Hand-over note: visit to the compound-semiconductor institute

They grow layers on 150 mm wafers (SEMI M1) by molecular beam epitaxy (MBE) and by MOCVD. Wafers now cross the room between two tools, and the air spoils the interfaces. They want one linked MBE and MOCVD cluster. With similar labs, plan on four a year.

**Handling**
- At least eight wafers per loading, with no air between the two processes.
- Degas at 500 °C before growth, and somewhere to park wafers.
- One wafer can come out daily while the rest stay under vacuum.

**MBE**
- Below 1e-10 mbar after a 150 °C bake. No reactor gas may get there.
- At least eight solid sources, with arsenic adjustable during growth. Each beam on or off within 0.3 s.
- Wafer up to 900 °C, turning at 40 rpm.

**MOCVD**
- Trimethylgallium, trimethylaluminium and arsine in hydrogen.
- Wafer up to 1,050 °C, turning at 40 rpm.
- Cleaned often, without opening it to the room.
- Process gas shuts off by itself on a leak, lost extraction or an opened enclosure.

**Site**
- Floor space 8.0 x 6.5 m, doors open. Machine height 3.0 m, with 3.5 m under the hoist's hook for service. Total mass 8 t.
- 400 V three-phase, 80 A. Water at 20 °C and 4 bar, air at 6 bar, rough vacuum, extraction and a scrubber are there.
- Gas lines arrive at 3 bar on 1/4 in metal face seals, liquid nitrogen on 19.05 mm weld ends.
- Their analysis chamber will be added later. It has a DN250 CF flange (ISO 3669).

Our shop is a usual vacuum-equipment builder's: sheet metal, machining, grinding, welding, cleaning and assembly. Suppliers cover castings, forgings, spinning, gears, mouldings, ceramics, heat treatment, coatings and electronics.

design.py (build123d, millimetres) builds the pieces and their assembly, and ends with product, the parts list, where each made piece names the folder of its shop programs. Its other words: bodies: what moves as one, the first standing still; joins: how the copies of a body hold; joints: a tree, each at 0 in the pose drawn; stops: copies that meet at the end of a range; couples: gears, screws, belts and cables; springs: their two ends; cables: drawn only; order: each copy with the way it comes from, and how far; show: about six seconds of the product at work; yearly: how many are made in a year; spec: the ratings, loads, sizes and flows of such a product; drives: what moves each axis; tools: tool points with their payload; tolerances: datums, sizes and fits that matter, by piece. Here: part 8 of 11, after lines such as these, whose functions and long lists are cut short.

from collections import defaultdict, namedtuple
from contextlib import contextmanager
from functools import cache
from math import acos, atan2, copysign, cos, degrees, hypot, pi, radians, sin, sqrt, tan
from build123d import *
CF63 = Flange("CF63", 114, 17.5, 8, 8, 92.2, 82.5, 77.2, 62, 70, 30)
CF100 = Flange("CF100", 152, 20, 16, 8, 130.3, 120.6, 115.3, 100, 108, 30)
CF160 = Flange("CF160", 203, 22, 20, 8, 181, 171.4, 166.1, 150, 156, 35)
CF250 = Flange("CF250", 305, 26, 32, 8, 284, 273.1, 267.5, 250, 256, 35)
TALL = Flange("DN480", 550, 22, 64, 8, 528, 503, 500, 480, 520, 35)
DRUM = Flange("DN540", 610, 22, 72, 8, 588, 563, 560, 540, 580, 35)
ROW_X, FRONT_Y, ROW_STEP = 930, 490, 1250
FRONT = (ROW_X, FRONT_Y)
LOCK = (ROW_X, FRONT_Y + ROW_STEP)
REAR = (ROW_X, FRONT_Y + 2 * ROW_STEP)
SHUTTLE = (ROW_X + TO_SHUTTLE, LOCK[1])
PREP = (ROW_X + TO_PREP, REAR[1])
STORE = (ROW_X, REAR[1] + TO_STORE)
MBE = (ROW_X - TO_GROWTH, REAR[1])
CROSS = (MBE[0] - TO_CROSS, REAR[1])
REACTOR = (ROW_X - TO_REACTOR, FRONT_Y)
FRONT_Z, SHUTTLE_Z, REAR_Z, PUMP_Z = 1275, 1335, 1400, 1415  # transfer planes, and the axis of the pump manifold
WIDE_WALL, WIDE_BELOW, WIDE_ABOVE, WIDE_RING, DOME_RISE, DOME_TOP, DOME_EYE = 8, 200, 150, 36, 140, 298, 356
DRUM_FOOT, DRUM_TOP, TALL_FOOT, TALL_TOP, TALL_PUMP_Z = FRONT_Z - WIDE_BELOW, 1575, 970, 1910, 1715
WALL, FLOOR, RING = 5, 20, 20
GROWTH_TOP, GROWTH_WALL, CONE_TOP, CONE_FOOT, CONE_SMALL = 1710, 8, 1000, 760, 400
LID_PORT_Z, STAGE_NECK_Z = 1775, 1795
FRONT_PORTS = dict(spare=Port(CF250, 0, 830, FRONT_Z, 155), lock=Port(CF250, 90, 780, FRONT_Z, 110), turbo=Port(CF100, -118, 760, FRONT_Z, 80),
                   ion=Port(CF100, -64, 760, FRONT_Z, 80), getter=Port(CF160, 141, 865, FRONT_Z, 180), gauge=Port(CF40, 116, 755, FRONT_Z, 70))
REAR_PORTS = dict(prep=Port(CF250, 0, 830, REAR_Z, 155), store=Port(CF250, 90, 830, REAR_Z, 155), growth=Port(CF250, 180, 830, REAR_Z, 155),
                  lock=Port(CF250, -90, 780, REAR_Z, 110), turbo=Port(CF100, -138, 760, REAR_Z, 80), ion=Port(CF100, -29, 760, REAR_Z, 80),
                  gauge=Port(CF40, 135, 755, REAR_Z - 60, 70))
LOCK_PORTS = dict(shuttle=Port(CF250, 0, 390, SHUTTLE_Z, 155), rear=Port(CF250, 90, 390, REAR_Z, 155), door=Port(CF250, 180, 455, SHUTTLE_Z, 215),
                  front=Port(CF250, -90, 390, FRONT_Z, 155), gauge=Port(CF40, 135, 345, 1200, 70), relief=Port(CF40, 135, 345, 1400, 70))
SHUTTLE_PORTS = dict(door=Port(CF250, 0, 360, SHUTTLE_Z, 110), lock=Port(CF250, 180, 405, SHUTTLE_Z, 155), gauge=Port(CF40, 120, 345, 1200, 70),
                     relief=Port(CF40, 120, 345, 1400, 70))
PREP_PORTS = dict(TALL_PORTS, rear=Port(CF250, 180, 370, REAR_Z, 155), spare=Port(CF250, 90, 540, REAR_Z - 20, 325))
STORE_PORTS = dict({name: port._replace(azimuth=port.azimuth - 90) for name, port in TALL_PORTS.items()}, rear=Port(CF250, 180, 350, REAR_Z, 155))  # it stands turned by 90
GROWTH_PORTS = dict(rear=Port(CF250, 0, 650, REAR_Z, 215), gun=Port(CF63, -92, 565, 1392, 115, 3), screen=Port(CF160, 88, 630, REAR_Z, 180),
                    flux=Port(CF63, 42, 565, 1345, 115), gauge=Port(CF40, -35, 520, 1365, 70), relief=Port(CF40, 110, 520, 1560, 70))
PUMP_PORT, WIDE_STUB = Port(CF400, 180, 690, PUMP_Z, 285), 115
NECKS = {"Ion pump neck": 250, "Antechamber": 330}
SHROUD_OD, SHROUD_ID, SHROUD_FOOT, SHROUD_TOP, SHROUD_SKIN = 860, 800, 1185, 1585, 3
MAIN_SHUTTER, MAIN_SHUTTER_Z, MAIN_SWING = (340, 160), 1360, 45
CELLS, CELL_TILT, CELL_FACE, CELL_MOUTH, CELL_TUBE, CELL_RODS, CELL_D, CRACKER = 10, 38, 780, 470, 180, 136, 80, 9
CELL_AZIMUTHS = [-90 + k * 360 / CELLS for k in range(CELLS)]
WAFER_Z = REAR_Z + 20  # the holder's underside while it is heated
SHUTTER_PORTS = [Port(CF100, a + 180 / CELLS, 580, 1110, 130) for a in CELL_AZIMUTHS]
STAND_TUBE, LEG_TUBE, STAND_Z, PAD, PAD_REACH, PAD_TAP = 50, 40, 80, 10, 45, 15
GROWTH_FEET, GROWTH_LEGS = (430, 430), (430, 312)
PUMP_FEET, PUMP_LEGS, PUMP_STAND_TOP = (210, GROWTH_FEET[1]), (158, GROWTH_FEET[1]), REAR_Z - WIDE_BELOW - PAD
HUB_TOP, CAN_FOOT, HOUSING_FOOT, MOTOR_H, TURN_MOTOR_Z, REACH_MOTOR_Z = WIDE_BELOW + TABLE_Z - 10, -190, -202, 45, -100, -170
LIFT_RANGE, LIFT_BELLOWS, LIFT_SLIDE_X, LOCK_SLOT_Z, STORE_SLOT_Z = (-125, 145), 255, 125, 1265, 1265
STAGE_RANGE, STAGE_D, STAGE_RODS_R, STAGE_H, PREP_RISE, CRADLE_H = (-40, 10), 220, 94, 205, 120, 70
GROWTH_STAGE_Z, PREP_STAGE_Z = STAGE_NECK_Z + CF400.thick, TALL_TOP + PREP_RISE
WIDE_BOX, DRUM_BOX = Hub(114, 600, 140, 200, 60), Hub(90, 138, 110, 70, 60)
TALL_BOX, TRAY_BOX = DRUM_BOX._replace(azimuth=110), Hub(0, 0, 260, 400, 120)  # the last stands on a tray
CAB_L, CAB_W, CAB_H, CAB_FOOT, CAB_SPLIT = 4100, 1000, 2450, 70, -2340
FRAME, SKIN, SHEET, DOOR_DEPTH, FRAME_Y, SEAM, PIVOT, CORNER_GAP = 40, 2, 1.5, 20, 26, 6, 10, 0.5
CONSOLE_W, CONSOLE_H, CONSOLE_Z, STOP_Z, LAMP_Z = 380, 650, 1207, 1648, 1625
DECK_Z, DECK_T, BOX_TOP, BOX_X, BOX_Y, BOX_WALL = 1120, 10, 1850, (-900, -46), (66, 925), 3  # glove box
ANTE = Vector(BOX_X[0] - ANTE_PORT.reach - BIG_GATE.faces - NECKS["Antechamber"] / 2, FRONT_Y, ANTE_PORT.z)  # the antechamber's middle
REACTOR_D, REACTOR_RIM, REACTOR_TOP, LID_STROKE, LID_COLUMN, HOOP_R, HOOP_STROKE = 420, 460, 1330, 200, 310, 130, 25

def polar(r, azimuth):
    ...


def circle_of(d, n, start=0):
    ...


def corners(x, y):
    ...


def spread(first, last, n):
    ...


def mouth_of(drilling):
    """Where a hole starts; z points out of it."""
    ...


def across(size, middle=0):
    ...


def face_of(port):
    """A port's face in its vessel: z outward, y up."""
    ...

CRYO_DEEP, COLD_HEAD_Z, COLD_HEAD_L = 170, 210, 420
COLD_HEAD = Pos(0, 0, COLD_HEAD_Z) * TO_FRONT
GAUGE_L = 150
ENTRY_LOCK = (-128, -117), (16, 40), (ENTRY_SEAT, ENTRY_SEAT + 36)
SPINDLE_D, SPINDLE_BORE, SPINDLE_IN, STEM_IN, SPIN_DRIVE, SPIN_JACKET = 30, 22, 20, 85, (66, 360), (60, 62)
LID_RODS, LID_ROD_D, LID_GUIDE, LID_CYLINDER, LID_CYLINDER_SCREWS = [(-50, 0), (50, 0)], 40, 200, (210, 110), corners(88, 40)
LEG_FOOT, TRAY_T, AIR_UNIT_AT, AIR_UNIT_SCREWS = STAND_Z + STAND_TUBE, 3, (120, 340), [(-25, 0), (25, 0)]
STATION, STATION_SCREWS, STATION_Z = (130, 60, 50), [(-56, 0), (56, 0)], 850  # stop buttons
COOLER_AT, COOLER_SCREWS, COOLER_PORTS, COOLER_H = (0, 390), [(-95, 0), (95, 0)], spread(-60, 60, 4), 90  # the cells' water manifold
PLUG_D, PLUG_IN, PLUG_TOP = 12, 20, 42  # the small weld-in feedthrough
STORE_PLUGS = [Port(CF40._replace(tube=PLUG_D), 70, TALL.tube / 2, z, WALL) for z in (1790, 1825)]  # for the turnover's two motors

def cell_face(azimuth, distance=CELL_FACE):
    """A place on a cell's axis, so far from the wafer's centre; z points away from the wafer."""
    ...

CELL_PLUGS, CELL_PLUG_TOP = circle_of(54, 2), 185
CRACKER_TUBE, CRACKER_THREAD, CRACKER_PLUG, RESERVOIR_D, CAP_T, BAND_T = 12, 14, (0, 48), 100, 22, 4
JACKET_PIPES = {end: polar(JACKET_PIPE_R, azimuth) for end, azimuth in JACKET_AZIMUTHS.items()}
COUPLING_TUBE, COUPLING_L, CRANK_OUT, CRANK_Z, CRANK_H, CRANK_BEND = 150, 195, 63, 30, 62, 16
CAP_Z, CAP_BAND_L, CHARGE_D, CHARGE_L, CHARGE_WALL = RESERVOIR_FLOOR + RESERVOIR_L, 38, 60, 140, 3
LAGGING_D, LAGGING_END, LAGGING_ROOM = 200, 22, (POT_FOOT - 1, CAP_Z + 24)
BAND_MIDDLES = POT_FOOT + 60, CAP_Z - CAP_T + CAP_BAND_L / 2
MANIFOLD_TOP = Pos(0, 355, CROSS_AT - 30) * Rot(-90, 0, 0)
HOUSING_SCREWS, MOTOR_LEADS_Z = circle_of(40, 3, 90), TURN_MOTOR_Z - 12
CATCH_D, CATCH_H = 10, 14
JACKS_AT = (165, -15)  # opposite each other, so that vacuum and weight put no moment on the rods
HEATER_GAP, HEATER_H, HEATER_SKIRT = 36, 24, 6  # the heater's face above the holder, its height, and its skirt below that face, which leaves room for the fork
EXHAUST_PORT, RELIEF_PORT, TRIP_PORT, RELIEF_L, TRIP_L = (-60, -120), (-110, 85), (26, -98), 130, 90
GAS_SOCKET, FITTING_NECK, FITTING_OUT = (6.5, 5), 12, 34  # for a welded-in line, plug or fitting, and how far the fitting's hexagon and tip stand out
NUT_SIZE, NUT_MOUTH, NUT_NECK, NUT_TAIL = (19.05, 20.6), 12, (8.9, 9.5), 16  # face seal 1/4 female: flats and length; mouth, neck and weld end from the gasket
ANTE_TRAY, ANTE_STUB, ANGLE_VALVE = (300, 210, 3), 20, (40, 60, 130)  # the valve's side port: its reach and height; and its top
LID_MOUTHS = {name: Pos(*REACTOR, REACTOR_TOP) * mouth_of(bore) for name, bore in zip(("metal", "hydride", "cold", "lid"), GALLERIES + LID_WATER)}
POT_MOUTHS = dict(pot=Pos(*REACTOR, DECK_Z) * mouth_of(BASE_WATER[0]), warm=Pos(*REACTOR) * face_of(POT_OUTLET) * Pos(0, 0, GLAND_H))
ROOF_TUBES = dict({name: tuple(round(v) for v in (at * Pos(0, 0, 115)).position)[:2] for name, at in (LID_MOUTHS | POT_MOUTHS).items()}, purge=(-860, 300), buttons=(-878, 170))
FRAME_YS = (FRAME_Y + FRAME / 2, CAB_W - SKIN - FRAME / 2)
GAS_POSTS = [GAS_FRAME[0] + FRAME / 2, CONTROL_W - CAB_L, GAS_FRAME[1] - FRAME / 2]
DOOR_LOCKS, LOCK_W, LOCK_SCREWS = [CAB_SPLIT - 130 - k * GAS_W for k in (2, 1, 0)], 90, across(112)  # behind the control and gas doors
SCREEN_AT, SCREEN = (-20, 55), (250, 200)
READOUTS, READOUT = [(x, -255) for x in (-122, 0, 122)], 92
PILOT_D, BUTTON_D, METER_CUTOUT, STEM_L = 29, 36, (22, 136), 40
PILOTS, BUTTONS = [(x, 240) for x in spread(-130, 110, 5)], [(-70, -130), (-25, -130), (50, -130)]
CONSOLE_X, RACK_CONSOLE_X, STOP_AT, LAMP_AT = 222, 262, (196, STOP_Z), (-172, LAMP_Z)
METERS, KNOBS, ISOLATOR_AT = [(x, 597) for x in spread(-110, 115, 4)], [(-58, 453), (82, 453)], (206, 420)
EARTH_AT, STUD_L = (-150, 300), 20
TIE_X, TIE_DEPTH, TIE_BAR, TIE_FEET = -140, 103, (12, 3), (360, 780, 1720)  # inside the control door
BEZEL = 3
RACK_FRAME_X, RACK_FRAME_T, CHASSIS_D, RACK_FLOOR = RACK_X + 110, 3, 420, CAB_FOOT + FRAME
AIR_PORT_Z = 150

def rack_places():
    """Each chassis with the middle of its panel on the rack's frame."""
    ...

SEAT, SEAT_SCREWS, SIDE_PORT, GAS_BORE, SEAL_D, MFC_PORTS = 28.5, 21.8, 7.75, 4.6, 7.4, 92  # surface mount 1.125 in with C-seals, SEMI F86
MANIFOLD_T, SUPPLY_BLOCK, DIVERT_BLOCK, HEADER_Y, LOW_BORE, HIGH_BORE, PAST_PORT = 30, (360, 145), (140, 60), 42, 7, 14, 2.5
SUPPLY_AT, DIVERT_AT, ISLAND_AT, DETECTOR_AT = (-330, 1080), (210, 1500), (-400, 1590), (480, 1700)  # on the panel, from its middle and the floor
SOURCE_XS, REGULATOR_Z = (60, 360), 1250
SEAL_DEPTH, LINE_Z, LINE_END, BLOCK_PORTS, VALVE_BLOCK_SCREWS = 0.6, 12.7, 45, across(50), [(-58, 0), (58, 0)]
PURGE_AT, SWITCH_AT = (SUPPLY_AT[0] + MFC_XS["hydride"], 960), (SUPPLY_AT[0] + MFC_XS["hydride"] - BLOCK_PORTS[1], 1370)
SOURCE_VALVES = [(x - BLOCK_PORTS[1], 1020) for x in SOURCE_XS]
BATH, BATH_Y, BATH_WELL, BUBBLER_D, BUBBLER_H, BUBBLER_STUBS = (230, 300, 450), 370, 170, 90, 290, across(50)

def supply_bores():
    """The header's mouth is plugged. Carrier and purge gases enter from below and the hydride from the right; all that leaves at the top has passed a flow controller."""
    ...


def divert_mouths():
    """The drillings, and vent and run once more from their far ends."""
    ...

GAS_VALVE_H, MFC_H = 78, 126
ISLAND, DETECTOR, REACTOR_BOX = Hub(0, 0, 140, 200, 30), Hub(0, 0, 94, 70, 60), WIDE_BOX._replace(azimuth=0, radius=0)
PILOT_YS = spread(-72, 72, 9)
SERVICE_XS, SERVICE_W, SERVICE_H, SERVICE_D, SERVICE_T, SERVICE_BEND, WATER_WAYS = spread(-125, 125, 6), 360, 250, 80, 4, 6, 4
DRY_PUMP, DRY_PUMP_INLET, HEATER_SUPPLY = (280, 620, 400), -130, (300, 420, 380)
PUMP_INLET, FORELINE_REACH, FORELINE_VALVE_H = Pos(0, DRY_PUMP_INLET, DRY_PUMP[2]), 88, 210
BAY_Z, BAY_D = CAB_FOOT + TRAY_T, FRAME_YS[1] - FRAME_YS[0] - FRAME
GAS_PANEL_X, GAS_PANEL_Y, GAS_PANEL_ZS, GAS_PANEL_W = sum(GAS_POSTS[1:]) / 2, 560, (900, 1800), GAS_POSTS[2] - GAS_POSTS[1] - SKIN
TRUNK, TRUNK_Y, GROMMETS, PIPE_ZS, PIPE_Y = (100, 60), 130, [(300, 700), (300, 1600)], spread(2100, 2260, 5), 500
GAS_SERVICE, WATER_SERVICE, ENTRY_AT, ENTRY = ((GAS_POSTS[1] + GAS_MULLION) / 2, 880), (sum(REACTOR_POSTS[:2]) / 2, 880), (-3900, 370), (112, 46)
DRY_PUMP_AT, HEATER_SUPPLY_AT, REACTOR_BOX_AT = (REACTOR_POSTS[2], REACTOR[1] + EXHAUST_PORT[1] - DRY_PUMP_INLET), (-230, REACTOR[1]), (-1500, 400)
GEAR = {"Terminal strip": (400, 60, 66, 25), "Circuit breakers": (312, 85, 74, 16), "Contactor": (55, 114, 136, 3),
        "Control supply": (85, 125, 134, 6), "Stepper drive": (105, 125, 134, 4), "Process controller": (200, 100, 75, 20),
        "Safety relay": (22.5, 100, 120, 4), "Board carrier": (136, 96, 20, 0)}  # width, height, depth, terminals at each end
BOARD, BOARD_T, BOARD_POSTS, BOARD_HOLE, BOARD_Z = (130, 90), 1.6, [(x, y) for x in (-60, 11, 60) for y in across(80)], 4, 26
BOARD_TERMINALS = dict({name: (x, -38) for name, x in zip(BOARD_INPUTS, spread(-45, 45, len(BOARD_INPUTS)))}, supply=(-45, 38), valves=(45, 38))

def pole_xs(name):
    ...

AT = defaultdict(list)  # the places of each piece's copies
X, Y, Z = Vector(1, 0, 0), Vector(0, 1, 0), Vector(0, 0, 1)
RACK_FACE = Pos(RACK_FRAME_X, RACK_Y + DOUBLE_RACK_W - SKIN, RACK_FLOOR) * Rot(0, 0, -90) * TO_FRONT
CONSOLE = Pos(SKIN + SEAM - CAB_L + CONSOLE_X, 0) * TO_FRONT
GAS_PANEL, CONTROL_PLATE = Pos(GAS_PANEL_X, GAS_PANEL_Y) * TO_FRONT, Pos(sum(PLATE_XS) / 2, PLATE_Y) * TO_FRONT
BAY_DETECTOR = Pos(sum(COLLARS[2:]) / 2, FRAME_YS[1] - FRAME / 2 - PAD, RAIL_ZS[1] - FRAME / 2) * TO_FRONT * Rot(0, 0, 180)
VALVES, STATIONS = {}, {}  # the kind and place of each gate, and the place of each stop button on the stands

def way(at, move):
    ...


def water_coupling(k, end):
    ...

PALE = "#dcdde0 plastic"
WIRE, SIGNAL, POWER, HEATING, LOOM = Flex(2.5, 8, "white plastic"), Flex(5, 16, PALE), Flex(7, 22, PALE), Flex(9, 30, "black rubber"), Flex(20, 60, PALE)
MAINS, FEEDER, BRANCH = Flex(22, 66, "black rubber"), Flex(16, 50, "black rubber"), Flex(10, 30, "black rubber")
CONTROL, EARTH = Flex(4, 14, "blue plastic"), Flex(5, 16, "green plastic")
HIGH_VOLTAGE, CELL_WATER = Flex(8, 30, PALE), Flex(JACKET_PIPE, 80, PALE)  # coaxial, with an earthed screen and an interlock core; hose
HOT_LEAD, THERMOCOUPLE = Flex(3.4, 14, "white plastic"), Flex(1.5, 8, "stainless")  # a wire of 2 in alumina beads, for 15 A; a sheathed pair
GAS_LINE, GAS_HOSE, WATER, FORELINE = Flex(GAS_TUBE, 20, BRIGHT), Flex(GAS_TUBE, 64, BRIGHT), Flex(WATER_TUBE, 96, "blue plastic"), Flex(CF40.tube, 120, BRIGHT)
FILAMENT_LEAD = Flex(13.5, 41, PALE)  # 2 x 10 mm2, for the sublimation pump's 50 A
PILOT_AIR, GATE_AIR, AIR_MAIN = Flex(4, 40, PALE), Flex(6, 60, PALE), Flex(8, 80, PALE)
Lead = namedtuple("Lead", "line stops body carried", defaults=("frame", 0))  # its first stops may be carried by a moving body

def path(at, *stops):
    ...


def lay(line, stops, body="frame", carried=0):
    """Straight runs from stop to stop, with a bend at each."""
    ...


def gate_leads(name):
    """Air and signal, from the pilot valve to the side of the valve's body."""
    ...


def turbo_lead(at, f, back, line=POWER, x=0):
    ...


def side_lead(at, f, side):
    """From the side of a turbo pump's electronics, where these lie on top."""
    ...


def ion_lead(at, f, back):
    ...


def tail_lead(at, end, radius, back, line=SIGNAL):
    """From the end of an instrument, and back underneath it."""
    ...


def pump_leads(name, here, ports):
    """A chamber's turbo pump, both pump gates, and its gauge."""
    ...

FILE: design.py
def stage_leads(name, base, rise, azimuth, rim):
    """Jacks, spin motor and heater, over the lid to its rim; inside, two leads and a thermocouple for each of the heater's two zones run down the stem."""
    lift, top, heater = f"{name} stage lift", STAGE_H + rise, WAFER_Z + HEATER_GAP + 8 - base.position.Z
    for line, spots in ((HOT_LEAD, corners(1.8, 1.8)), (THERMOCOUPLE, circle_of(8, 2))):
        for x, y in spots:
            lay(line, path(base, (x, y, top + STEM_IN), (x, y, heater)), lift, 2)
    jack, drive_r = CF100.thick + rise + 60, 36 if rise else 33
    leads = [Lead(SIGNAL, path(base, (*polar(STAGE_RODS_R + 16, a), jack), (*polar(135, a), jack), *[(*polar(135, b), 20) for b in spread(a, end, 2 + int(abs(end - a) / 40))],
                               (*polar(rim, end), 20))) for a, end in zip(JACKS_AT, (azimuth + 4, azimuth - 2))]
    for k, line in enumerate((SIGNAL, *[HEATING._replace(finish=PALE)] * 2)):
        z = top + 90 + 20 * k
        leads.append(Lead(line, path(base * Rot(0, 0, azimuth + 2 * k), (drive_r, 0, z), (215 + 15 * k, 0, z), (150 + 15 * k, 0, 20 + 12 * k), (rim, 0, 20 + 12 * k)), lift, 2))
    return leads


def bearing_of(at, spot):
    local = (at.inverse() * Pos(spot)).position
    return degrees(atan2(local.Y, local.X))


def gather(floor, box, leads, turn_in=180):
    """Leads drop below a vessel's floor and follow it round, lane beside lane, to the sides of its box. turn_in: the farthest bearing at which they may join a lane."""
    at = floor * Rot(0, 0, box.azimuth) * Pos(0, 0, -box.high / 2)
    for side in (1, -1):
        ordered = sorted((lead for lead in leads if side * bearing_of(at, lead.stops[-1]) > 0), key=lambda lead: side * bearing_of(at, lead.stops[-1]))
        for k, (line, stops, body, carried) in enumerate(ordered):
            x, y = box.radius + box.long / 2 - 12 - 12 * k, box.wide / 2 + 30
            near, far = degrees(atan2(y, x)), min(side * bearing_of(at, stops[-1]), turn_in)
            lane = [polar(hypot(x, y), side * a) for a in spread(far, near, 2 + int((far - near) / 25))[:-1]] * (far > near + 12)
            lay(line, [*stops, Vector(stops[-1].X, stops[-1].Y, at.position.Z), *path(at, *lane, (x, side * y), (x, side * box.wide / 2))], body, carried)
    return floor * Rot(0, 0, box.azimuth) * Pos(box.radius, 0, -box.high)


def down_the_wall(here, leads, azimuth, z=TALL_PUMP_Z - 215):
    """Leads come in to a tall chamber's wall, one under the other, and follow it round to a bundle."""
    close = TALL.tube / 2 + 12
    for k, lead in enumerate(sorted(leads, key=lambda lead: bearing_of(here, lead.stops[-1]))):
        last, level = lead.stops[-1], z - 9 * (len(leads) - k)
        start, end = bearing_of(here, last), azimuth + 2 * k
        bearings = spread(start, end, 2 + int(abs(end - start) / 20))[1:]
        lead.stops.extend([Vector(last.X, last.Y, level + 60), *path(here, *[(*polar(close + 8, a), level) for a in bearings[:-1]], (*polar(close, end), level - 60))])
    return leads


def tall_pump_leads(name, here, ports, azimuth):
    *pumps, gauge = pump_leads(name, here, ports)
    return [*down_the_wall(here, pumps, azimuth), gauge]


def plug_in(lid, spot, lead):
    """Into a socket in the lid of a box."""
    socket = (lid * Pos(*spot)).position
    lay(lead.line, [*lead.stops, Vector(socket.X, socket.Y, lead.stops[-1].Z), socket])


def lift_lead(at):
    x, z = LIFT_SLIDE_X + 21, -560
    return Lead(POWER, path(at, (x, 0, z), (x + POWER.bend, 0, z), (x + POWER.bend, 0, -110), (x + POWER.bend, 70, -110)))


def transfer_services(name, centre, plane, ports, more):
    floor = Pos(*centre, plane - WIDE_BELOW)
    lid = gather(floor, WIDE_BOX, pump_leads(name, Pos(*centre), ports) + more)
    for s, z in ((1, TURN_MOTOR_Z), (-1, REACH_MOTOR_Z + MOTOR_H)):
        plug_in(lid, (-55, -15 * s), Lead(POWER, path(floor, (4 * s, 41, z), (4 * s, 54, MOTOR_LEADS_Z), (4 * s, 330, MOTOR_LEADS_Z))))
    return lid


def loading_leads():
    """The door's guard lock, whose contacts feed both coils of the door gate, and the slide's switch, which enables the lift's drive."""
    catch, plug_at, (xs, ys, zs) = AT["Slide catch"][0] * Pos(0, 0, CATCH_H / 2), AT["Small feedthrough"][0], ENTRY_LOCK
    for k in across(3):
        lay(WIRE, path(catch, (0, CATCH_D / 2, k), (0, 30 + k, k), (0, 50 + k, -98), (225, 50 + k, -98)) + path(plug_at, (k, 0, -PLUG_IN - 20), (k, 0, -PLUG_IN)))
    return (Lead(SIGNAL, path(AT["Entry door case"][0] * Pos(sum(xs) / 2, ys[1], sum(zs) / 2), (0, 0), (0, 30))),
            Lead(SIGNAL, path(plug_at, (0, 0, PLUG_TOP), (0, 0, PLUG_TOP + 70), (-50, -40, PLUG_TOP + 70))))


def drum_services(centre, ports, gates, pump, f, lamp_azimuth):
    """Gates, gauge and bake lamp; the pump takes its supply, and nitrogen for its vent valve."""
    lamp = Lead(POWER, path(Pos(*centre, DRUM_TOP + 20) * Rot(0, 0, lamp_azimuth), (11, 0), (DRUM.od / 2 + 14, 0)))
    leads = [lamp, tail_lead(Pos(*centre) * face_of(ports["gauge"]), GAUGE_L, 35, 0), *[lead for gate in gates for lead in gate_leads(gate)]]
    leads[1].stops.append(Vector(centre[0] - 90, centre[1] + 310, DRUM_FOOT + 25))
    if centre == LOCK:
        door, slide = loading_leads()
        for lead in (*leads[2:], door):
            lead.stops.extend(Vector(lead.stops[-1].X, y, DRUM_FOOT + 40) for y in (lead.stops[-1].Y, centre[1] + 130))
    lid = gather(Pos(*centre, DRUM_FOOT), DRUM_BOX, leads, turn_in=0)
    plug_in(lid, (-40, 0), turbo_lead(pump, f, 100))
    plug_in(lid, (-24, 20), turbo_lead(pump, f, 125, PILOT_AIR, -20))
    if centre == LOCK:
        for x, lead in ((8, door), (24, slide)):
            lead.stops.append(Vector(lead.stops[-1].X, lead.stops[-1].Y, lid.position.Z - 40))
            plug_in(lid, (x, 20), lead)
    return lid


def to_tray(centre, legs, leads):
    """Leads drop to a stand's tray, pass between its legs and run in to the nearest side of its box, in four tiers."""
    at = Pos(*centre, LEG_FOOT + TRAY_T)
    for k, (line, stops, body, carried) in enumerate(sorted(leads, key=lambda lead: bearing_of(at, lead.stops[-1]))):
        x, y, z = stops[-1].X - centre[0], stops[-1].Y - centre[1], 20 + 22 * (k % 4)
        run = [(x, y, z)]
        if abs(x) > legs[0] - STAND_TUBE and abs(y) > legs[1] - STAND_TUBE:
            x, y = (copysign(legs[0] - 80, x), y) if abs(x) - legs[0] < abs(y) - legs[1] else (x, copysign(legs[1] - 70, y))
            run.append((x, y, z))
        on_x, on_y = 2 * abs(x) / TRAY_BOX.long, 2 * abs(y) / TRAY_BOX.wide
        socket, out = Vector(x / max(on_x, on_y), y / max(on_x, on_y), z), (X * x if on_x > on_y else Y * y).normalized()
        lay(line, [*stops, *path(at, *run, socket + out * 25, socket)], body, carried)


def source_leads(here):
    """Power and thermocouple of each cell; air and bus go from shutter to shutter."""
    leads = []
    for k, azimuth in enumerate(CELL_AZIMUTHS):
        face = here * cell_face(azimuth)
        if k != CRACKER:
            leads += [Lead(line, path(face, (x, y, CELL_PLUG_TOP), (x, y, CELL_PLUG_TOP + 25)) + path(here * Rot(0, 0, azimuth), (590, x, 540), (330, x, 330)))
                      for line, (x, y) in zip((HEATING, SIGNAL._replace(finish="black rubber")), CELL_PLUGS)]
            continue
        x, y = CRACKER_PLUG
        for s in (-2, 2):
            lay(WIRE, path(face, (x + s, y, -20), (x + s + 8, y, -80), (x + s + 8, 14, -80), (x + s + 8, 14, -CELL_RODS)))
            lay(WIRE, path(face, (x + s, y - 3, -20), (x + s - 8, y - 3, -50), (*polar(10, 135 - 10 * s), -50)))
        leads += [Lead(HEATING, path(face, (x - 9, y, 36), (x - 130, y, 36))), Lead(SIGNAL, path(face, (0, -35, CAP_Z + 150), (0, -60, CAP_Z + 150))),
                  *[Lead(HEATING, path(face, (0, -d / 2 - 24, z), (0, -LAGGING_D / 2 - 30, z))) for d, z in zip((RESERVOIR_D, CF63.od), BAND_MIDDLES)]]
    faces = [here * face_of(port) for port in SHUTTER_PORTS[5:] + SHUTTER_PORTS[:5]]
    for line, y in ((PILOT_AIR, 12), (SIGNAL, -12)):
        for one, other in zip(faces, faces[1:]):
            lay(line, path(one, (54, y, 44), (110, y, 44)) + path(other, (-110, y, 44), (-54, y, 44)))
        leads.append(Lead(line, path(faces[0], (y, -54, 44))))
    return leads


def cell_water(here):
    """Two loops, each through the jackets of five cells; every hose runs from coupling to coupling."""
    hoses = [[path(here * cell_face(a) * water_coupling(k, end), (0, 0, COUPLING_L), (0, 0, COUPLING_L + 120)) for end in JACKET_PIPES] for k, a in enumerate(CELL_AZIMUTHS)]
    hoses[CRACKER][1].append(hoses[CRACKER][1][-1] + way(cell_face(CELL_AZIMUTHS[CRACKER]), X * 170))  # round the needle's motor
    sockets = iter(path(here * Pos(*COOLER_AT, LEG_FOOT + TRAY_T + COOLER_H), *[(x, 0) for x in COOLER_PORTS[::-1]]))
    for loop in (hoses[:CELLS // 2], hoses[CELLS // 2:]):
        for one, other in zip(loop, loop[1:]):
            lay(CELL_WATER, one[1] + other[0][::-1])
        for end, z in ((loop[0][0], 380), (loop[-1][1], 360)):
            socket = next(sockets)
            lay(CELL_WATER, [*end, Vector(end[-1].X, end[-1].Y, z), Vector(socket.X, socket.Y, z), socket])


def station_lead(name, side):
    y = side * STATION[1] / 2
    return Lead(SIGNAL, path(STATIONS[name], (0, y, 25), (0, 2 * y, 25), (0, 2 * y, -80)))


def turnover_leads():
    """Inside, a loop hangs from each feedthrough to the gripper. Gives the leads outside."""
    for k, at in enumerate(AT["Small feedthrough"][1:1 + len(STORE_PLUGS)]):
        gripper = path(AT["Turnover case"][0], (-22, 0, 12 + 8 * k), (-60, 0, 12 + 8 * k), (-120, -70, 30 + 8 * k))
        lay(WIRE, gripper + path(at, (0, -330, -PLUG_IN - 15 - 8 * k), (0, 0, -PLUG_IN - 15 - 8 * k), (0, 0, -PLUG_IN)), "storage lift", 2)
        yield Lead(SIGNAL, path(at, (0, 0, PLUG_TOP), (0, 0, PLUG_TOP + SIGNAL.bend + 8 * k)))

def growth_services():
    here, neck = Pos(*MBE), Pos(*MBE) * face_of(PUMP_PORT)
    flux, gauge = [here * face_of(GROWTH_PORTS[port]) for port in ("flux", "gauge")]
    shutter = here * Pos(*polar(*MAIN_SHUTTER), LID_PORT_Z) * Rot(0, 0, 100)
    to_tray(MBE, GROWTH_LEGS, [*source_leads(here), *stage_leads("growth", here * Pos(0, 0, GROWTH_STAGE_Z), 0, 132, 660),
                  tail_lead(flux, 185, 57, 110), tail_lead(gauge, GAUGE_L, 35, 132),
                  Lead(SIGNAL, path(shutter, (28.5, 0, 100), (70, 0, 100), (70, 0, -40)) + path(here, (*polar(660, 120), LID_PORT_Z - 40))),
                  Lead(SIGNAL, path(AT["Water manifold"][0], (0, -25, 50), (0, -50, 50))), Lead(SIGNAL, path(here * Pos(0, 0, CONE_FOOT - FLOOR - 10), (0, CF63.od / 2), (0, 260)))])
    head = path(AT["Main shutter blade"][0], (MAIN_SHUTTER[0] - 15, 0, -4), (30, 0, -4))
    round_wall = path(here, *[(*polar(SHROUD_ID / 2 - 30, a), 1240) for a in spread(MAIN_SHUTTER[1], GROWTH_PORTS["flux"].azimuth, 7)])
    lay(HOT_LEAD, [*head, *round_wall, *path(flux, (0, 0, SHROUD_ID / 2 - 30 - GROWTH_PORTS["flux"].reach), (0, 0, 100))], "main shutter", 2)
    cell_water(here)
    gates = ("roughing", "cryopump", "trap", "main turbo", "analyser", "trap turbo")
    to_tray(CROSS, PUMP_LEGS, [*[lead for gate in gates for lead in gate_leads(f"{gate} gate")], station_lead("pumps", 1),
                    side_lead(AT["Turbo pump CF250"][0], CF250, 1), side_lead(AT["Turbo pump CF100"][-1], CF100, 1),
                    tail_lead(AT["Gas analyser"][0], 310, 56, 60), Lead(POWER, path(AT["Cryopump"][0] * COLD_HEAD, (0, 0, COLD_HEAD_L))),
                    Lead(FILAMENT_LEAD, path(neck * MANIFOLD_TOP, (0, 0, 90), (0, 0, 135), (235, -235, 135)))])


def trunk(one, other, z, lines, *via):
    """Lines one under the other between two boxes, each given as (lid, first socket, step to the next)."""
    for k, line in enumerate(lines):
        a, b = [(lid * Pos(Vector(*first) + Vector(*pitch) * k)).position for lid, first, pitch in (one, other)]
        lay(line, [a, *[Vector(x, y, z - 22 * k) for x, y in [(a.X, a.Y), *via, (b.X, b.Y)]], b])


def high_voltage():
    """Each ion pump and the diffraction gun has a cable of its own, unbroken from its supply; none enters a connector box."""
    front, rear, preparation, storage = [ion_lead(at, CF100, -NECKS["Ion pump neck"] - 100) for at in AT["Ion pump"]]
    down_the_wall(Pos(*PREP), [preparation], 24, TALL_PUMP_Z - 280)
    down_the_wall(Pos(*STORE), [storage], 0, TALL_PUMP_Z - 280)
    lane, behind, under = ROW_X + 270, REAR[1] + 265, FRONT_Z - WIDE_BELOW - 55
    front.stops.extend(Vector(x, y, under) for x, y in (tuple(front.stops[-1])[:2], (lane, FRONT_Y - 400), (lane, REAR[1] - 300)))
    gun, main = tail_lead(AT["Diffraction gun"][0], 350, 50, 130, HIGH_VOLTAGE), ion_lead(AT["Main ion pump"][0], CF160, 700)
    for k, lead in enumerate((front, rear, preparation, storage, main, gun)):
        last, high, low, y = lead.stops[-1], 770 - 10 * k, 275 + 9 * k, CROSS[1] + 50 - 20 * k
        run = [(last.X, last.Y, high), (lane, behind, high), (ROW_X - 450 - 10 * k, behind, high), (ROW_X - 450 - 10 * k, behind, low)] if k < 4 else [(last.X, last.Y, low)]
        back = (AT["High-voltage supply"][0] * Pos(0, 40, -CHASSIS_D)).position
        lay(HIGH_VOLTAGE, lead.stops + path(Location(), *run, (CROSS[0] + 300, CROSS[1] + 110, low), (CROSS[0] - 120, CROSS[1] + 110, low), (CROSS[0] - 155, y, low),
                                            (CROSS[0] - 155, y, 45), (back.X + 85, y, 45), (back.X + 85, y, back.Z), (back.X, y, back.Z)))


def cluster_services():
    """Each module is wired to its own box; looms, air and nitrogen go from box to box, and looms alone through the cable trunk to the racks."""
    slit = [Lead(line, path(AT["Slit valve body"][0], (100, 200, z), (270, 200, z))) for line, z in ((GATE_AIR, 35), (SIGNAL, 45))]
    getter = tail_lead(Pos(*FRONT) * face_of(FRONT_PORTS["getter"]), 360, 102, -60, POWER)
    front = transfer_services("front", FRONT, FRONT_Z, FRONT_PORTS, [*slit, getter, *gate_leads("front spare gate"), *gate_leads("front lock gate")])
    rear = transfer_services("rear", REAR, REAR_Z, REAR_PORTS, [lead for gate in ("rear lock", "preparation", "storage", "growth") for lead in gate_leads(f"{gate} gate")])
    lock = drum_services(LOCK, LOCK_PORTS, ["lock door gate"], AT["Turbo pump CF100"][1], CF100, 62)
    shuttle = drum_services(SHUTTLE, SHUTTLE_PORTS, ["shuttle gate", "shuttle door gate"], AT["Turbo pump CF160"][0], CF160, 100)
    plug_in(lock, (-24, -20), lift_lead(AT["Lift flange"][0]))
    plug_in(shuttle, (-24, -20), Lead(SIGNAL, path(AT["Short drive case"][0], (0, 28.5, 85), (0, 70, 85))))
    spare = down_the_wall(Pos(*PREP), gate_leads("preparation spare gate"), 72, PREP_PORTS["spare"].z - 180)
    preparation = gather(Pos(*PREP, TALL_FOOT), TALL_BOX, [*tall_pump_leads("preparation", Pos(*PREP), PREP_PORTS, 30), *spare,
                                                           *stage_leads("preparation", Pos(*PREP, TALL_TOP), PREP_RISE, 146, 295)])
    store = Pos(*STORE) * Rot(0, 0, 90)
    storage = gather(store * Pos(0, 0, TALL_FOOT), TALL_BOX, [*tall_pump_leads("storage", store, STORE_PORTS, -84), *turnover_leads()])
    plug_in(storage, (-24, -20), lift_lead(AT["Lift flange"][1]))
    plug_in(lock, (-8, 0), station_lead("lock", 1))
    plug_in(preparation, (-24, 20), station_lead("preparation", -1))
    growth_services()
    high_voltage()
    pair, with_nitrogen, small = (LOOM, AIR_MAIN), (LOOM, AIR_MAIN, GATE_AIR), ((25, 0), (-20, 0))
    trunk((front, (40, 60), (-25, 0)), (lock, (28, 12), (-18, 4)), 930, pair, (ROW_X - 330, LOCK[1] - 300), (ROW_X - 330, LOCK[1] + 150))
    trunk((shuttle, *small), (rear, (-25, -70), (0, 22)), 950, with_nitrogen, (SHUTTLE[0] - 60, LOCK[1] + 420), (ROW_X + 290, REAR[1] - 420), (ROW_X + 290, REAR[1] + 200))
    trunk((lock, (28, -12), (-18, -4)), (rear, (-25, 70), (0, -22)), 860, with_nitrogen, (ROW_X - 20, LOCK[1] + 300), (ROW_X - 290, LOCK[1] + 320), (ROW_X - 290, REAR[1] + 300))
    trunk((preparation, *small), (rear, (15, -80), (0, 22)), 820, pair, (PREP[0] - 400, PREP[1] + 130), (ROW_X + 420, REAR[1] + 430))
    trunk((storage, *small), (rear, (50, -60), (0, 22)), 820, pair)
    sources, pumps = [Pos(*centre, LEG_FOOT + TRAY_T + TRAY_BOX.high) for centre in (MBE, CROSS)]
    trunk((rear, (25, 80), (0, -24)), (sources, (80, -50), (0, 25)), 430, (LOOM, LOOM, *with_nitrogen), (MBE[0] + 600, MBE[1]))
    trunk((sources, (-80, -60), (0, 30)), (pumps, (80, -60), (0, 30)), 430, (LOOM, LOOM, LOOM, *pair))
    air = Pos(*CROSS, LEG_FOOT + TRAY_T + AIR_PORT_Z) * Pos(*AIR_UNIT_AT)
    lay(AIR_MAIN, path(air, (-55, 0), (-170, 0), (-170, -100, 80), (-170, -230, 80), (-170, -230, TRAY_BOX.high - AIR_PORT_Z)))
    lay(SIGNAL, path(air, (-40, 0, 22), (-40, 0, 50), (-40, -230, 50), (-40, -230, TRAY_BOX.high - AIR_PORT_Z)))
    for k, (name, spot) in enumerate(list(rack_places())[:-1]):
        y, back = CROSS[1] + 60 - 20 * k, (RACK_FACE * Pos(*spot, -CHASSIS_D)).position
        rise, socket_y = back.X + 60, y if abs(y - back.Y) < 200 else back.Y + 150
        lay(LOOM._replace(d=18, bend=55), path(Location(), (CROSS[0] - 90, y, LEG_FOOT + TRAY_T), (CROSS[0] - 90, y, 34), (rise, y, 34), (rise, y, back.Z),
                                               *[(rise, socket_y, back.Z)] * (socket_y != y), (back.X, socket_y, back.Z)))


def jumper(line, at, one, other, level):
    """From socket to socket over a panel, at a level above it."""
    lay(line, path(at, one, (*one[:2], level), (*other[:2], level), other))


TOP, FOOT = 1, -1


def terminal(name, end, pole, out=45, copy=0):
    """The stops from a terminal of a device on the control plate, up or down."""
    wide, high, deep, poles = GEAR[name]
    return path(AT[name][copy], *[(pole_xs(name)[pole], end * (high / 2 + reach), deep / 2) for reach in (0, out)])


def board_terminal(name, out=45):
    x, y = BOARD_TERMINALS[name]
    return path(AT["Interlock board"][0], (x, y, BOARD_T + 2), (x, y + copysign(out, y), BOARD_T + 14))


def forward(stops, y):
    """On toward the door, clear of the devices."""
    return [*stops, Vector(stops[-1].X, y, stops[-1].Z)]


def plate_wiring():
    """Between the rows a cable runs straight; from one end of a row to the other it passes in front."""
    for line, one, other in (
            (FEEDER, terminal("Circuit breakers", TOP, 7, 70), terminal("Contactor", FOOT, 1, 70)),
            (FEEDER, terminal("Contactor", TOP, 0, 60), terminal("Contactor", TOP, 2, 60, 1)),
            (POWER, terminal("Circuit breakers", TOP, 12), terminal("Control supply", FOOT, 2)),
            (POWER, terminal("Circuit breakers", TOP, 13), terminal("Stepper drive", FOOT, 0)),
            (CONTROL, terminal("Control supply", TOP, 0), terminal("Safety relay", FOOT, 2, 80)),
            (CONTROL, terminal("Control supply", TOP, 2), terminal("Process controller", FOOT, 10)),
            (CONTROL, terminal("Contactor", TOP, 1, 90), terminal("Safety relay", FOOT, 0, 110)),
            (CONTROL, terminal("Contactor", TOP, 0, 90, 1), terminal("Safety relay", FOOT, 1, 95)),
            (CONTROL, terminal("Stepper drive", TOP, 2, 70), terminal("Safety relay", FOOT, 3, 65)),
            (SIGNAL, terminal("Stepper drive", TOP, 3, 90), terminal("Process controller", FOOT, 19, 90))):
        lay(line, one + other[::-1])
    for k, (one, other) in enumerate(((terminal("Control supply", TOP, 5), board_terminal("supply")), (terminal("Safety relay", TOP, 2, 30), board_terminal("stop")),
                                      (terminal("Safety relay", TOP, 3, 40), board_terminal("doors")))):
        lay(CONTROL, forward(one, 335 - 6 * k) + forward(other, 335 - 6 * k)[::-1])


PAST_TIE, FEEDER_LOOP_Z = TIE_X - 50, 300


def tied(line):
    """The level behind a door at which a line lies on the tie bar."""
    return -TIE_DEPTH - line.d / 2


def console_wiring(at, body=None):
    """Controllers, lamps, buttons and tower hang on the touch panel. Gives the backs of the panel and of the stop button."""
    face, back = at * Pos(0, CONSOLE_Z, BEZEL), -BEZEL - STEM_L
    sockets = [*[(*spot, -65) for spot in READOUTS], (*BUTTONS[2], -BEZEL - 25), (*PILOTS[3], -BEZEL - 25), (LAMP_AT[0], LAMP_Z - CONSOLE_Z, back)]
    for k, socket in enumerate(sockets):
        spot, level = (SCREEN_AT[0] + socket[0] / 2, SCREEN_AT[1] + copysign(75, socket[1])), -85 - 5 * (k % 2)
        lay(CONTROL, path(face, (*spot, -45), (*spot, level), (*socket[:2], level), socket), body or "frame", 4)
    return path(face, (*SCREEN_AT, -45), (*SCREEN_AT, tied(POWER) - BEZEL)), path(at, (*STOP_AT, -STEM_L), (*STOP_AT, tied(CONTROL)))


def over_hinge(line, on_door, fixed, y):
    """Along the door to its hinged side, where the cable twists as the door opens, and on to the plate."""
    x, last = CONSOLE.position.X + PAST_TIE, on_door[-1]
    lay(line, [*on_door, Vector(x, last.Y, last.Z), Vector(x, y, fixed[-1].Z), *forward(fixed, y)[::-1]], "control door", len(on_door) + 1)


def through_trunk(stops, lane):
    """Down the control bay and through the cabinet's trunk."""
    y, z = TRUNK_Y + lane, BAY_Z + TRUNK[1] - 12
    return [*forward(stops, y), Vector(stops[-1].X, y, z), Vector(CAB_SPLIT + 150, y, z)]


def grommet(k, offset):
    """From the control bay into the gas bay."""
    y, z = GROMMETS[k]
    return [Vector(GAS_POSTS[1] + reach, y + offset, z) for reach in (-70, 70)]


def service(bracket_at, k, z):
    """Up from the weld end of one union."""
    tail = COUPLING_TUBE if bracket_at == WATER_SERVICE and k < WATER_WAYS else FITTING_NECK + GAS_SOCKET[1]
    return path(Pos(*bracket_at), (SERVICE_XS[k], 0, BAY_Z + SERVICE_H - SERVICE_T + tail), (SERVICE_XS[k], 0, z))


def door_switches(first, last):
    """In series, in the gap behind the doors. Gives the free side of the first."""
    catches = AT["Door magnet"][first:last]
    for one, other in zip(catches, catches[1:]):
        drop = other.position.Z - one.position.Z
        lay(CONTROL, (path(one, (0, -11, 3), (0, drop, 3)) if drop < -1 else path(one, (6, 0, 3))) + path(other, (-6, 0, 3)))
    return path(catches[0], (-6, 0, 3), (-200, 0, 3), (-200, -160, 3))


def control_wiring():
    """The site's cable, the door, and what goes through the grommets."""
    plate_wiring()
    inlet = ENTRY_AT[0] - 34, ENTRY_AT[1]
    lay(MAINS, [Vector(*inlet, BAY_Z - 14), Vector(*inlet, 180), *terminal("Terminal strip", FOOT, 2, 80)[::-1]])
    incoming, outgoing = forward(terminal("Terminal strip", TOP, 9, 80), 260), forward(terminal("Circuit breakers", TOP, 1, 130), 180)
    loop = [Vector(x, y, FEEDER_LOOP_Z) for x, y in ((incoming[-1].X, incoming[-1].Y), (CONSOLE.position.X + PAST_TIE, 210))]  # it hangs behind the hinge, and pays out as the door opens
    for dz, fixed in ((-6, incoming + loop), (6, outgoing)):
        on_door = path(CONSOLE * Pos(*ISOLATOR_AT), (0, dz, -STEM_L), (0, 1.5 * dz, tied(FEEDER)), (PAST_TIE - ISOLATOR_AT[0], 1.5 * dz, tied(FEEDER)))
        lay(FEEDER, [*on_door, *fixed[::-1]], "control door", 3)
    screen, stop = console_wiring(CONSOLE, "control door")
    over_hinge(POWER, screen, terminal("Process controller", TOP, 6), 280)
    lay(CONTROL, [*stop, *path(CONSOLE, (PAST_TIE, STOP_Z, tied(CONTROL))), *forward(terminal("Safety relay", TOP, 0, 200), 250)[::-1]], "control door", 3)
    lay(EARTH, [*path(AT["Earth stud"][0], (0, 0, STUD_L), (0, 0, 90)), *forward(terminal("Terminal strip", TOP, 0, 120), 200)[::-1]], "control door", 2)
    lay(CONTROL, [*forward(door_switches(0, 8), 200), *forward(terminal("Safety relay", TOP, 1, 150), 300)[::-1]])
    island, detector = GAS_PANEL * Pos(*ISLAND_AT), GAS_PANEL * Pos(*DETECTOR_AT)
    for k, start in enumerate((terminal("Process controller", TOP, 18, 50), board_terminal("valves", 30))):
        side = path(island, (-110, 40 - 20 * k, 120), (-110, 40 - 20 * k, 15), (-ISLAND.long / 2, 40 - 20 * k, 15))
        lay(CONTROL, [*start, *grommet(1, 2.5 + 4.5 * k), *side])
    for k, name in enumerate(("gas", "exhaust")):
        y = 12 - 24 * k
        side = path(detector, (-900, y, 260), (-900, y, 90), (-140, y, 90), (-90, y, 30), (-DETECTOR.long / 2, y, 30))
        lay(CONTROL, [*forward(board_terminal(name), 340), *grommet(1, 4.5 * k - 7), *side])
    side, gland = (DETECTOR.long / 2, 0, 30), PIPE_ZS[-1]
    up, down = path(detector, side, (90, 0, 30), (90, gland - DETECTOR_AT[1], 30)), path(BAY_DETECTOR, (120, 0, 30), side)
    lay(CONTROL, [*up, *[Vector(GAS_POSTS[2] + x, PIPE_Y, gland) for x in (-25, 100)], *down])  # the contacts of both detectors in series
    locks = [path(at, *[(x, FRAME_Y - 3 - FRAME_YS[0], -25) for x in across(LOCK_W)]) for at in AT["Door lock"]]
    for one, other in zip(locks, locks[1:]):
        lay(CONTROL, [one[1], other[0]])
    lay(CONTROL, [*forward(path(AT["Door lock"][0], (0, FRAME / 2, -25)), 320), *forward(terminal("Process controller", TOP, 12, 120), 320)[::-1]])
    baths, wall = AT["Source bath"], BATH[0] / 2
    lay(POWER, [*forward(terminal("Circuit breakers", TOP, 15), GROMMETS[0][0] + 5), *grommet(0, 5), *path(baths[0], (-wall - 200, -60, 300), (-wall, -60, 300))])
    lay(POWER, path(baths[0], (wall, -60, 300)) + path(baths[1], (-wall, -60, 300)))


def over_the_box(name, z):
    """From the gas bay along under the roof, and down into the glove box."""
    x, y = ROOF_TUBES[name]
    return [Vector(CAB_SPLIT + 100, PIPE_Y, z), Vector(x, y, z), Vector(x, y, BOX_TOP)]


def up_to_roof(name, mouth, top=BOX_TOP):
    """From the reactor up through a gland. A hose on the lid is longest with the lid shut, and bows as it rises."""
    return [mouth.position, *[Vector(*ROOF_TUBES[name], z) for z in (mouth.position.Z, top)]]


def line_ends(spot, bores):
    """Where lines are welded into a manifold's sockets: across the gas panel, up from the floor, and out from the sheet."""
    return [tuple((Pos(*spot) * mouth_of(bore) * Pos(0, 0, -GAS_SOCKET[1])).position) for bore in bores]


def block_ends(spot):
    """Of a valve block: left and right below, left and right above."""
    return [(spot[0] + x, spot[1] + y, LINE_Z) for y in (-LINE_END, LINE_END) for x in BLOCK_PORTS]


def on_panel(*stops):
    return path(GAS_PANEL, *stops)


def gas_lines():
    """Metered carrier sweeps the vent line and both run lines. It takes each source's vapour through the bubbler, or passes by it; sources and hydride go to run or vent."""
    hydride, purge, hydrogen, nitrogen, bleed, push, *carriers, sweep, metered = line_ends(SUPPLY_AT, supply_bores()[1:])
    vent_in, run_in, *sources, vent_out, run_out = line_ends(DIVERT_AT, divert_mouths())
    sweep_in, hydride_in, hydride_run, hydride_vent = block_ends(SWITCH_AT)
    purge_in, purge_out = [(PURGE_AT[0], z, LINE_Z) for z in across(2 * LINE_END, PURGE_AT[1])]
    for k, ends in enumerate(([hydrogen], [nitrogen], [purge_in], [(hydride[0] + 70, *hydride[1:]), hydride])):
        lay(GAS_LINE, service(GAS_SERVICE, k, 700 + 30 * k) + on_panel((ends[0][0], 700 + 30 * k, ends[0][2]), *ends))
    for ends in ((purge_out, purge), (sweep, sweep_in), (metered, hydride_in)):
        lay(GAS_LINE, on_panel(*ends))
    for start, end, x, z, level in ((push, run_in, -60, 1420, 40), (bleed, vent_in, -30, 1435, 55)):
        lay(GAS_LINE, on_panel(start, (start[0], z - 65, LOW_BORE), (start[0], z, level), (x, z, level), (x, *end[1:]), end))
    for k, (carrier, source) in enumerate(zip(carriers, sources)):
        down, up, fed, out = block_ends(SOURCE_VALVES[k])
        z, level = 1320 - 20 * k, 50 + 30 * k
        lay(GAS_LINE, on_panel(carrier, (carrier[0], z, LOW_BORE), (carrier[0], z, level), (fed[0], z, level), (fed[0], fed[1] + 50, LINE_Z), fed))
        for leg, stub in zip((down, up), path(AT["Bubbler"][k], *[(x, 0, BUBBLER_H) for x in BUBBLER_STUBS])):
            lay(GAS_LINE, [*on_panel(leg, (leg[0], 800, LINE_Z)), Vector(stub.X, stub.Y, 800), stub])
        lay(GAS_LINE, on_panel(out, (out[0], REGULATOR_Z - 62, LINE_Z)))
        lay(GAS_LINE, on_panel((out[0], REGULATOR_Z + 62, LINE_Z), (out[0], REGULATOR_Z + 150, LINE_Z), (source[0], REGULATOR_Z + 150, LOW_BORE), source))
    pipes, inlet = GAS_PANEL_Y - PIPE_Y, AT["Process pump"][0] * Pos(0, DRY_PUMP_INLET, DRY_PUMP[2] - 26)
    starts = [(end, Vector(end) + move) for end, move in ((vent_out, X * 100), (run_out, X * 70), (hydride_vent, Y * 55), (hydride_run, Y * 55))]
    rises = [on_panel(end, bend, (bend.X, bend.Y + 60, pipes), (bend.X, z, pipes)) for (end, bend), z in zip(starts, PIPE_ZS)]
    for k, name in enumerate(("metal", "hydride")):
        x, z, tap = CAB_SPLIT + 100 + 40 * k, PIPE_ZS[2 * k], path(inlet, polar(38, 180 - 30 * k))[0]
        lay(GAS_LINE, [*rises[2 * k], Vector(x, PIPE_Y, z), Vector(x, tap.Y, z), Vector(x, tap.Y, tap.Z), tap])
        lay(GAS_LINE, rises[2 * k + 1] + over_the_box(name, PIPE_ZS[2 * k + 1]))
        lay(GAS_HOSE, up_to_roof(name, LID_MOUTHS[name] * Pos(0, 0, FITTING_OUT + NUT_TAIL)), "reactor lid", 2)


def gas_controls():
    """Pilot air to the nine valves, and a lead to each flow and pressure controller."""
    island = GAS_PANEL * Pos(*ISLAND_AT)
    lay(GATE_AIR, service(GAS_SERVICE, 4, 830) + path(island, (-150, 830 - ISLAND_AT[1], 15), (-150, -40, 15), (-ISLAND.long / 2, -40, 15)))
    valves = [at for piece in ("Inlet valve", "Hydride purge valve", "Four-way valve", "Divert valve") for at in AT[piece]]
    for k, (valve, y) in enumerate(zip(valves, PILOT_YS)):
        start = path(island, *[(10 * k - 40, y, z) for z in (2 * ISLAND.high, 215 + 5 * k)])
        lay(PILOT_AIR, start + forward(path(valve, (0, 0, GAS_VALVE_H)), start[-1].Y)[::-1])
    for k, controller in enumerate(AT["Flow controller"]):
        x, y = 16 * k - 40, -ISLAND.wide / 2
        lay(SIGNAL, path(island, (x, y, 15), (x, y - 30, 15), (x, y - 30, 130)) + path(controller, (0, MFC_PORTS + 60, 100), (0, MFC_PORTS / 2 + 40, 100)))
    for k, regulator in enumerate(AT["Pressure controller"]):
        lay(SIGNAL, path(island, (ISLAND.long / 2, 20 * k - 40, 15), (110, 20 * k - 40, 15), (110, 20 * k - 40, 140)) + path(regulator, (0, 0, 140), (0, 0, 110)))


def angle_port(k):
    """Into the side port of one of the antechamber's valves."""
    reach, level, top = ANGLE_VALVE
    return path(AT["Angle valve"][k], (0, -reach - 45, level), (0, -reach, level))


def purge_lines():
    """Nitrogen goes through the door's two valves and four flow meters to the pump, the antechamber, the glove box and the spindle's seal."""
    for k, knob in enumerate(KNOBS):
        for x, y in METERS[2 * k:2 * k + 2]:
            lay(PILOT_AIR, path(CONSOLE, (knob[0], knob[1] + 5, -STEM_L), (knob[0], knob[1] + 5, -85), (x, y - 55, -85), (x, y - 55, -STEM_L)), "control door", 4)
    first, second = [(x, y - 5) for x, y in KNOBS]
    lay(PILOT_AIR, path(CONSOLE, (*first, -STEM_L), (*first, -100), (*second, -100), (*second, -STEM_L)), "control door", 4)
    on_door = path(CONSOLE, (first[0] - 5, first[1], -STEM_L), (first[0] - 5, first[1], tied(PILOT_AIR)), (PAST_TIE, first[1], tied(PILOT_AIR)))
    lay(PILOT_AIR, [*on_door, Vector(on_door[-1].X, 230, GROMMETS[0][1]), *grommet(0, -5), *service(GAS_SERVICE, 5, 660)[::-1]], "control door", 3)
    (x, y), refill = ROOF_TUBES["purge"], angle_port(0)
    ends = [path(AT["Process pump"][0], (-260, -330, 48), (-260, -200, 120), (-DRY_PUMP[0] / 2, -200, 120)),
            [Vector(refill[0].X, 150, 130), Vector(refill[0].X, 150, ANTE.Z), *refill],
            [Vector(x - 300, 110, 130), Vector(x - 300, 110, BOX_TOP + 80), Vector(x, y, BOX_TOP + 80), Vector(x, y, BOX_TOP)],
            [Vector(REACTOR[0] + 130, 100, 130), Vector(REACTOR[0] + 130, 100, DECK_Z - 45), *path(Pos(*REACTOR, DECK_Z - 45), (130, 0), (30, 0))]]
    for k, ((x, y), end) in enumerate(zip(METERS, ends)):
        on_door = path(CONSOLE, (x, y + 55, -STEM_L), (x, y + 55, tied(PILOT_AIR) - 4 * (k + 1)), (PAST_TIE - 5 * k, y + 55, tied(PILOT_AIR) - 4 * (k + 1)))
        lay(PILOT_AIR, [*on_door, *through_trunk([on_door[-1] - Z * 250], -28 - 5 * k)[1:], *end], "control door", 3)


def water_lines():
    """One loop cools the showerhead, then the reactor's base and wall; the other the pump, the heater supply and the susceptor's drive."""
    pump, supply, spin = AT["Process pump"][0], AT["Heater supply"][0], Pos(*REACTOR, DECK_Z - 50)
    over, collar = BOX_TOP + 200, SPIN_JACKET[0] / 2
    pot, warm = [up_to_roof(name, mouth, over) for name, mouth in POT_MOUTHS.items()]
    for name, fixed in (("cold", service(WATER_SERVICE, 0, over)), ("lid", pot)):
        lay(WATER, [*up_to_roof(name, LID_MOUTHS[name], BOX_TOP - 20), Vector(*ROOF_TUBES[name], over), *fixed[::-1]], "reactor lid", 2)
    lay(WATER, [*warm[:-1], warm[-1] + Z * 30, *service(WATER_SERVICE, 1, over + 30)[::-1]])
    lay(WATER, service(WATER_SERVICE, 2, BAY_Z + 500) + path(pump, (-DRY_PUMP[0] / 2 - 120, 260, 250), (-DRY_PUMP[0] / 2, 260, 250)))
    lay(WATER, path(pump, (DRY_PUMP[0] / 2, 140, 100)) + path(supply, (-HEATER_SUPPLY[0] / 2, 150, 100)))
    to_drive, from_drive = [path(spin * Rot(0, 0, turn), (collar, 0), (250, 0), (250, 0, -450)) for turn in (35, 115)]
    lay(WATER, path(supply, (0, HEATER_SUPPLY[1] / 2, 300), (0, 340, 300), (0, 340, 550)) + to_drive[::-1])
    lay(WATER, from_drive + service(WATER_SERVICE, 3, from_drive[-1].Z)[::-1])


def lid_lead(line, z):
    return Lead(line, path(Pos(*REACTOR, DECK_Z), (-LID_CYLINDER[0] / 2, LID_COLUMN, z), (-300, LID_COLUMN, z)))


def cylinder_air():
    """The second island has a valve for the foreline valve, each end of the hoop's and the lid's cylinders, and the rod lock.

    Without current the rod lock grips and the foreline valve shuts; that valve's coil is fed through the lid's safety switch."""
    here, island, inlet = Pos(*REACTOR, DECK_Z), AT["Valve island"][1], AT["Process pump"][0] * PUMP_INLET
    for line, x in ((AIR_MAIN, -20), (SIGNAL, 20)):
        lay(line, path(Pos(*REACTOR_BOX_AT, BAY_Z), (x, REACTOR_BOX.wide / 2, 15)) + path(island, (x, -ISLAND.wide / 2, 15)))
    leads = [Lead(PILOT_AIR, path(inlet, (0, 0, FORELINE_VALVE_H), (0, 0, FORELINE_VALVE_H + 50))),
             *[Lead(PILOT_AIR, path(here, (-HOOP_R - 20, 0, z), (-HOOP_R - 80, 0, z))) for z in (-65, -110)],
             *[lid_lead(GATE_AIR, z) for z in (-220, -430)], lid_lead(PILOT_AIR, -120)]
    top = island * Pos(0, 0, 2 * ISLAND.high)
    for lead, y in zip(leads, PILOT_YS):
        plug_in(top, (25, y), lead)
    plug_in(top, (-25, PILOT_YS[0]), lid_lead(CONTROL, -400))


def reactor_trip():
    """One loop from the interlock board, past no controller: the pump's running contact, the pressure switch and the lid's safety switch in series."""
    here, pump, lane = Pos(*REACTOR, DECK_Z), AT["Process pump"][0], 22
    (x, y), under = TRIP_PORT, -TRIP_L - 90
    lay(CONTROL, through_trunk(board_terminal("reactor"), lane) + path(pump * Pos(-100, 0, TRUNK[1] - 12), (0, TRUNK_Y + lane - DRY_PUMP_AT[1]), (0, -DRY_PUMP[1] / 2)))
    lay(CONTROL, path(pump * Pos(100, -250), (0, 0, DRY_PUMP[2] - 40), (0, 0, DECK_Z + under - BAY_Z)) + path(here, (x, -240, under), (x, y, under), (x, y, -TRIP_L)))
    lay(CONTROL, path(here, (x + 22, y, -75), (170, y, -75), (170, LID_COLUMN, -75), (170, LID_COLUMN, -400), (LID_CYLINDER[0] / 2, LID_COLUMN, -400)))
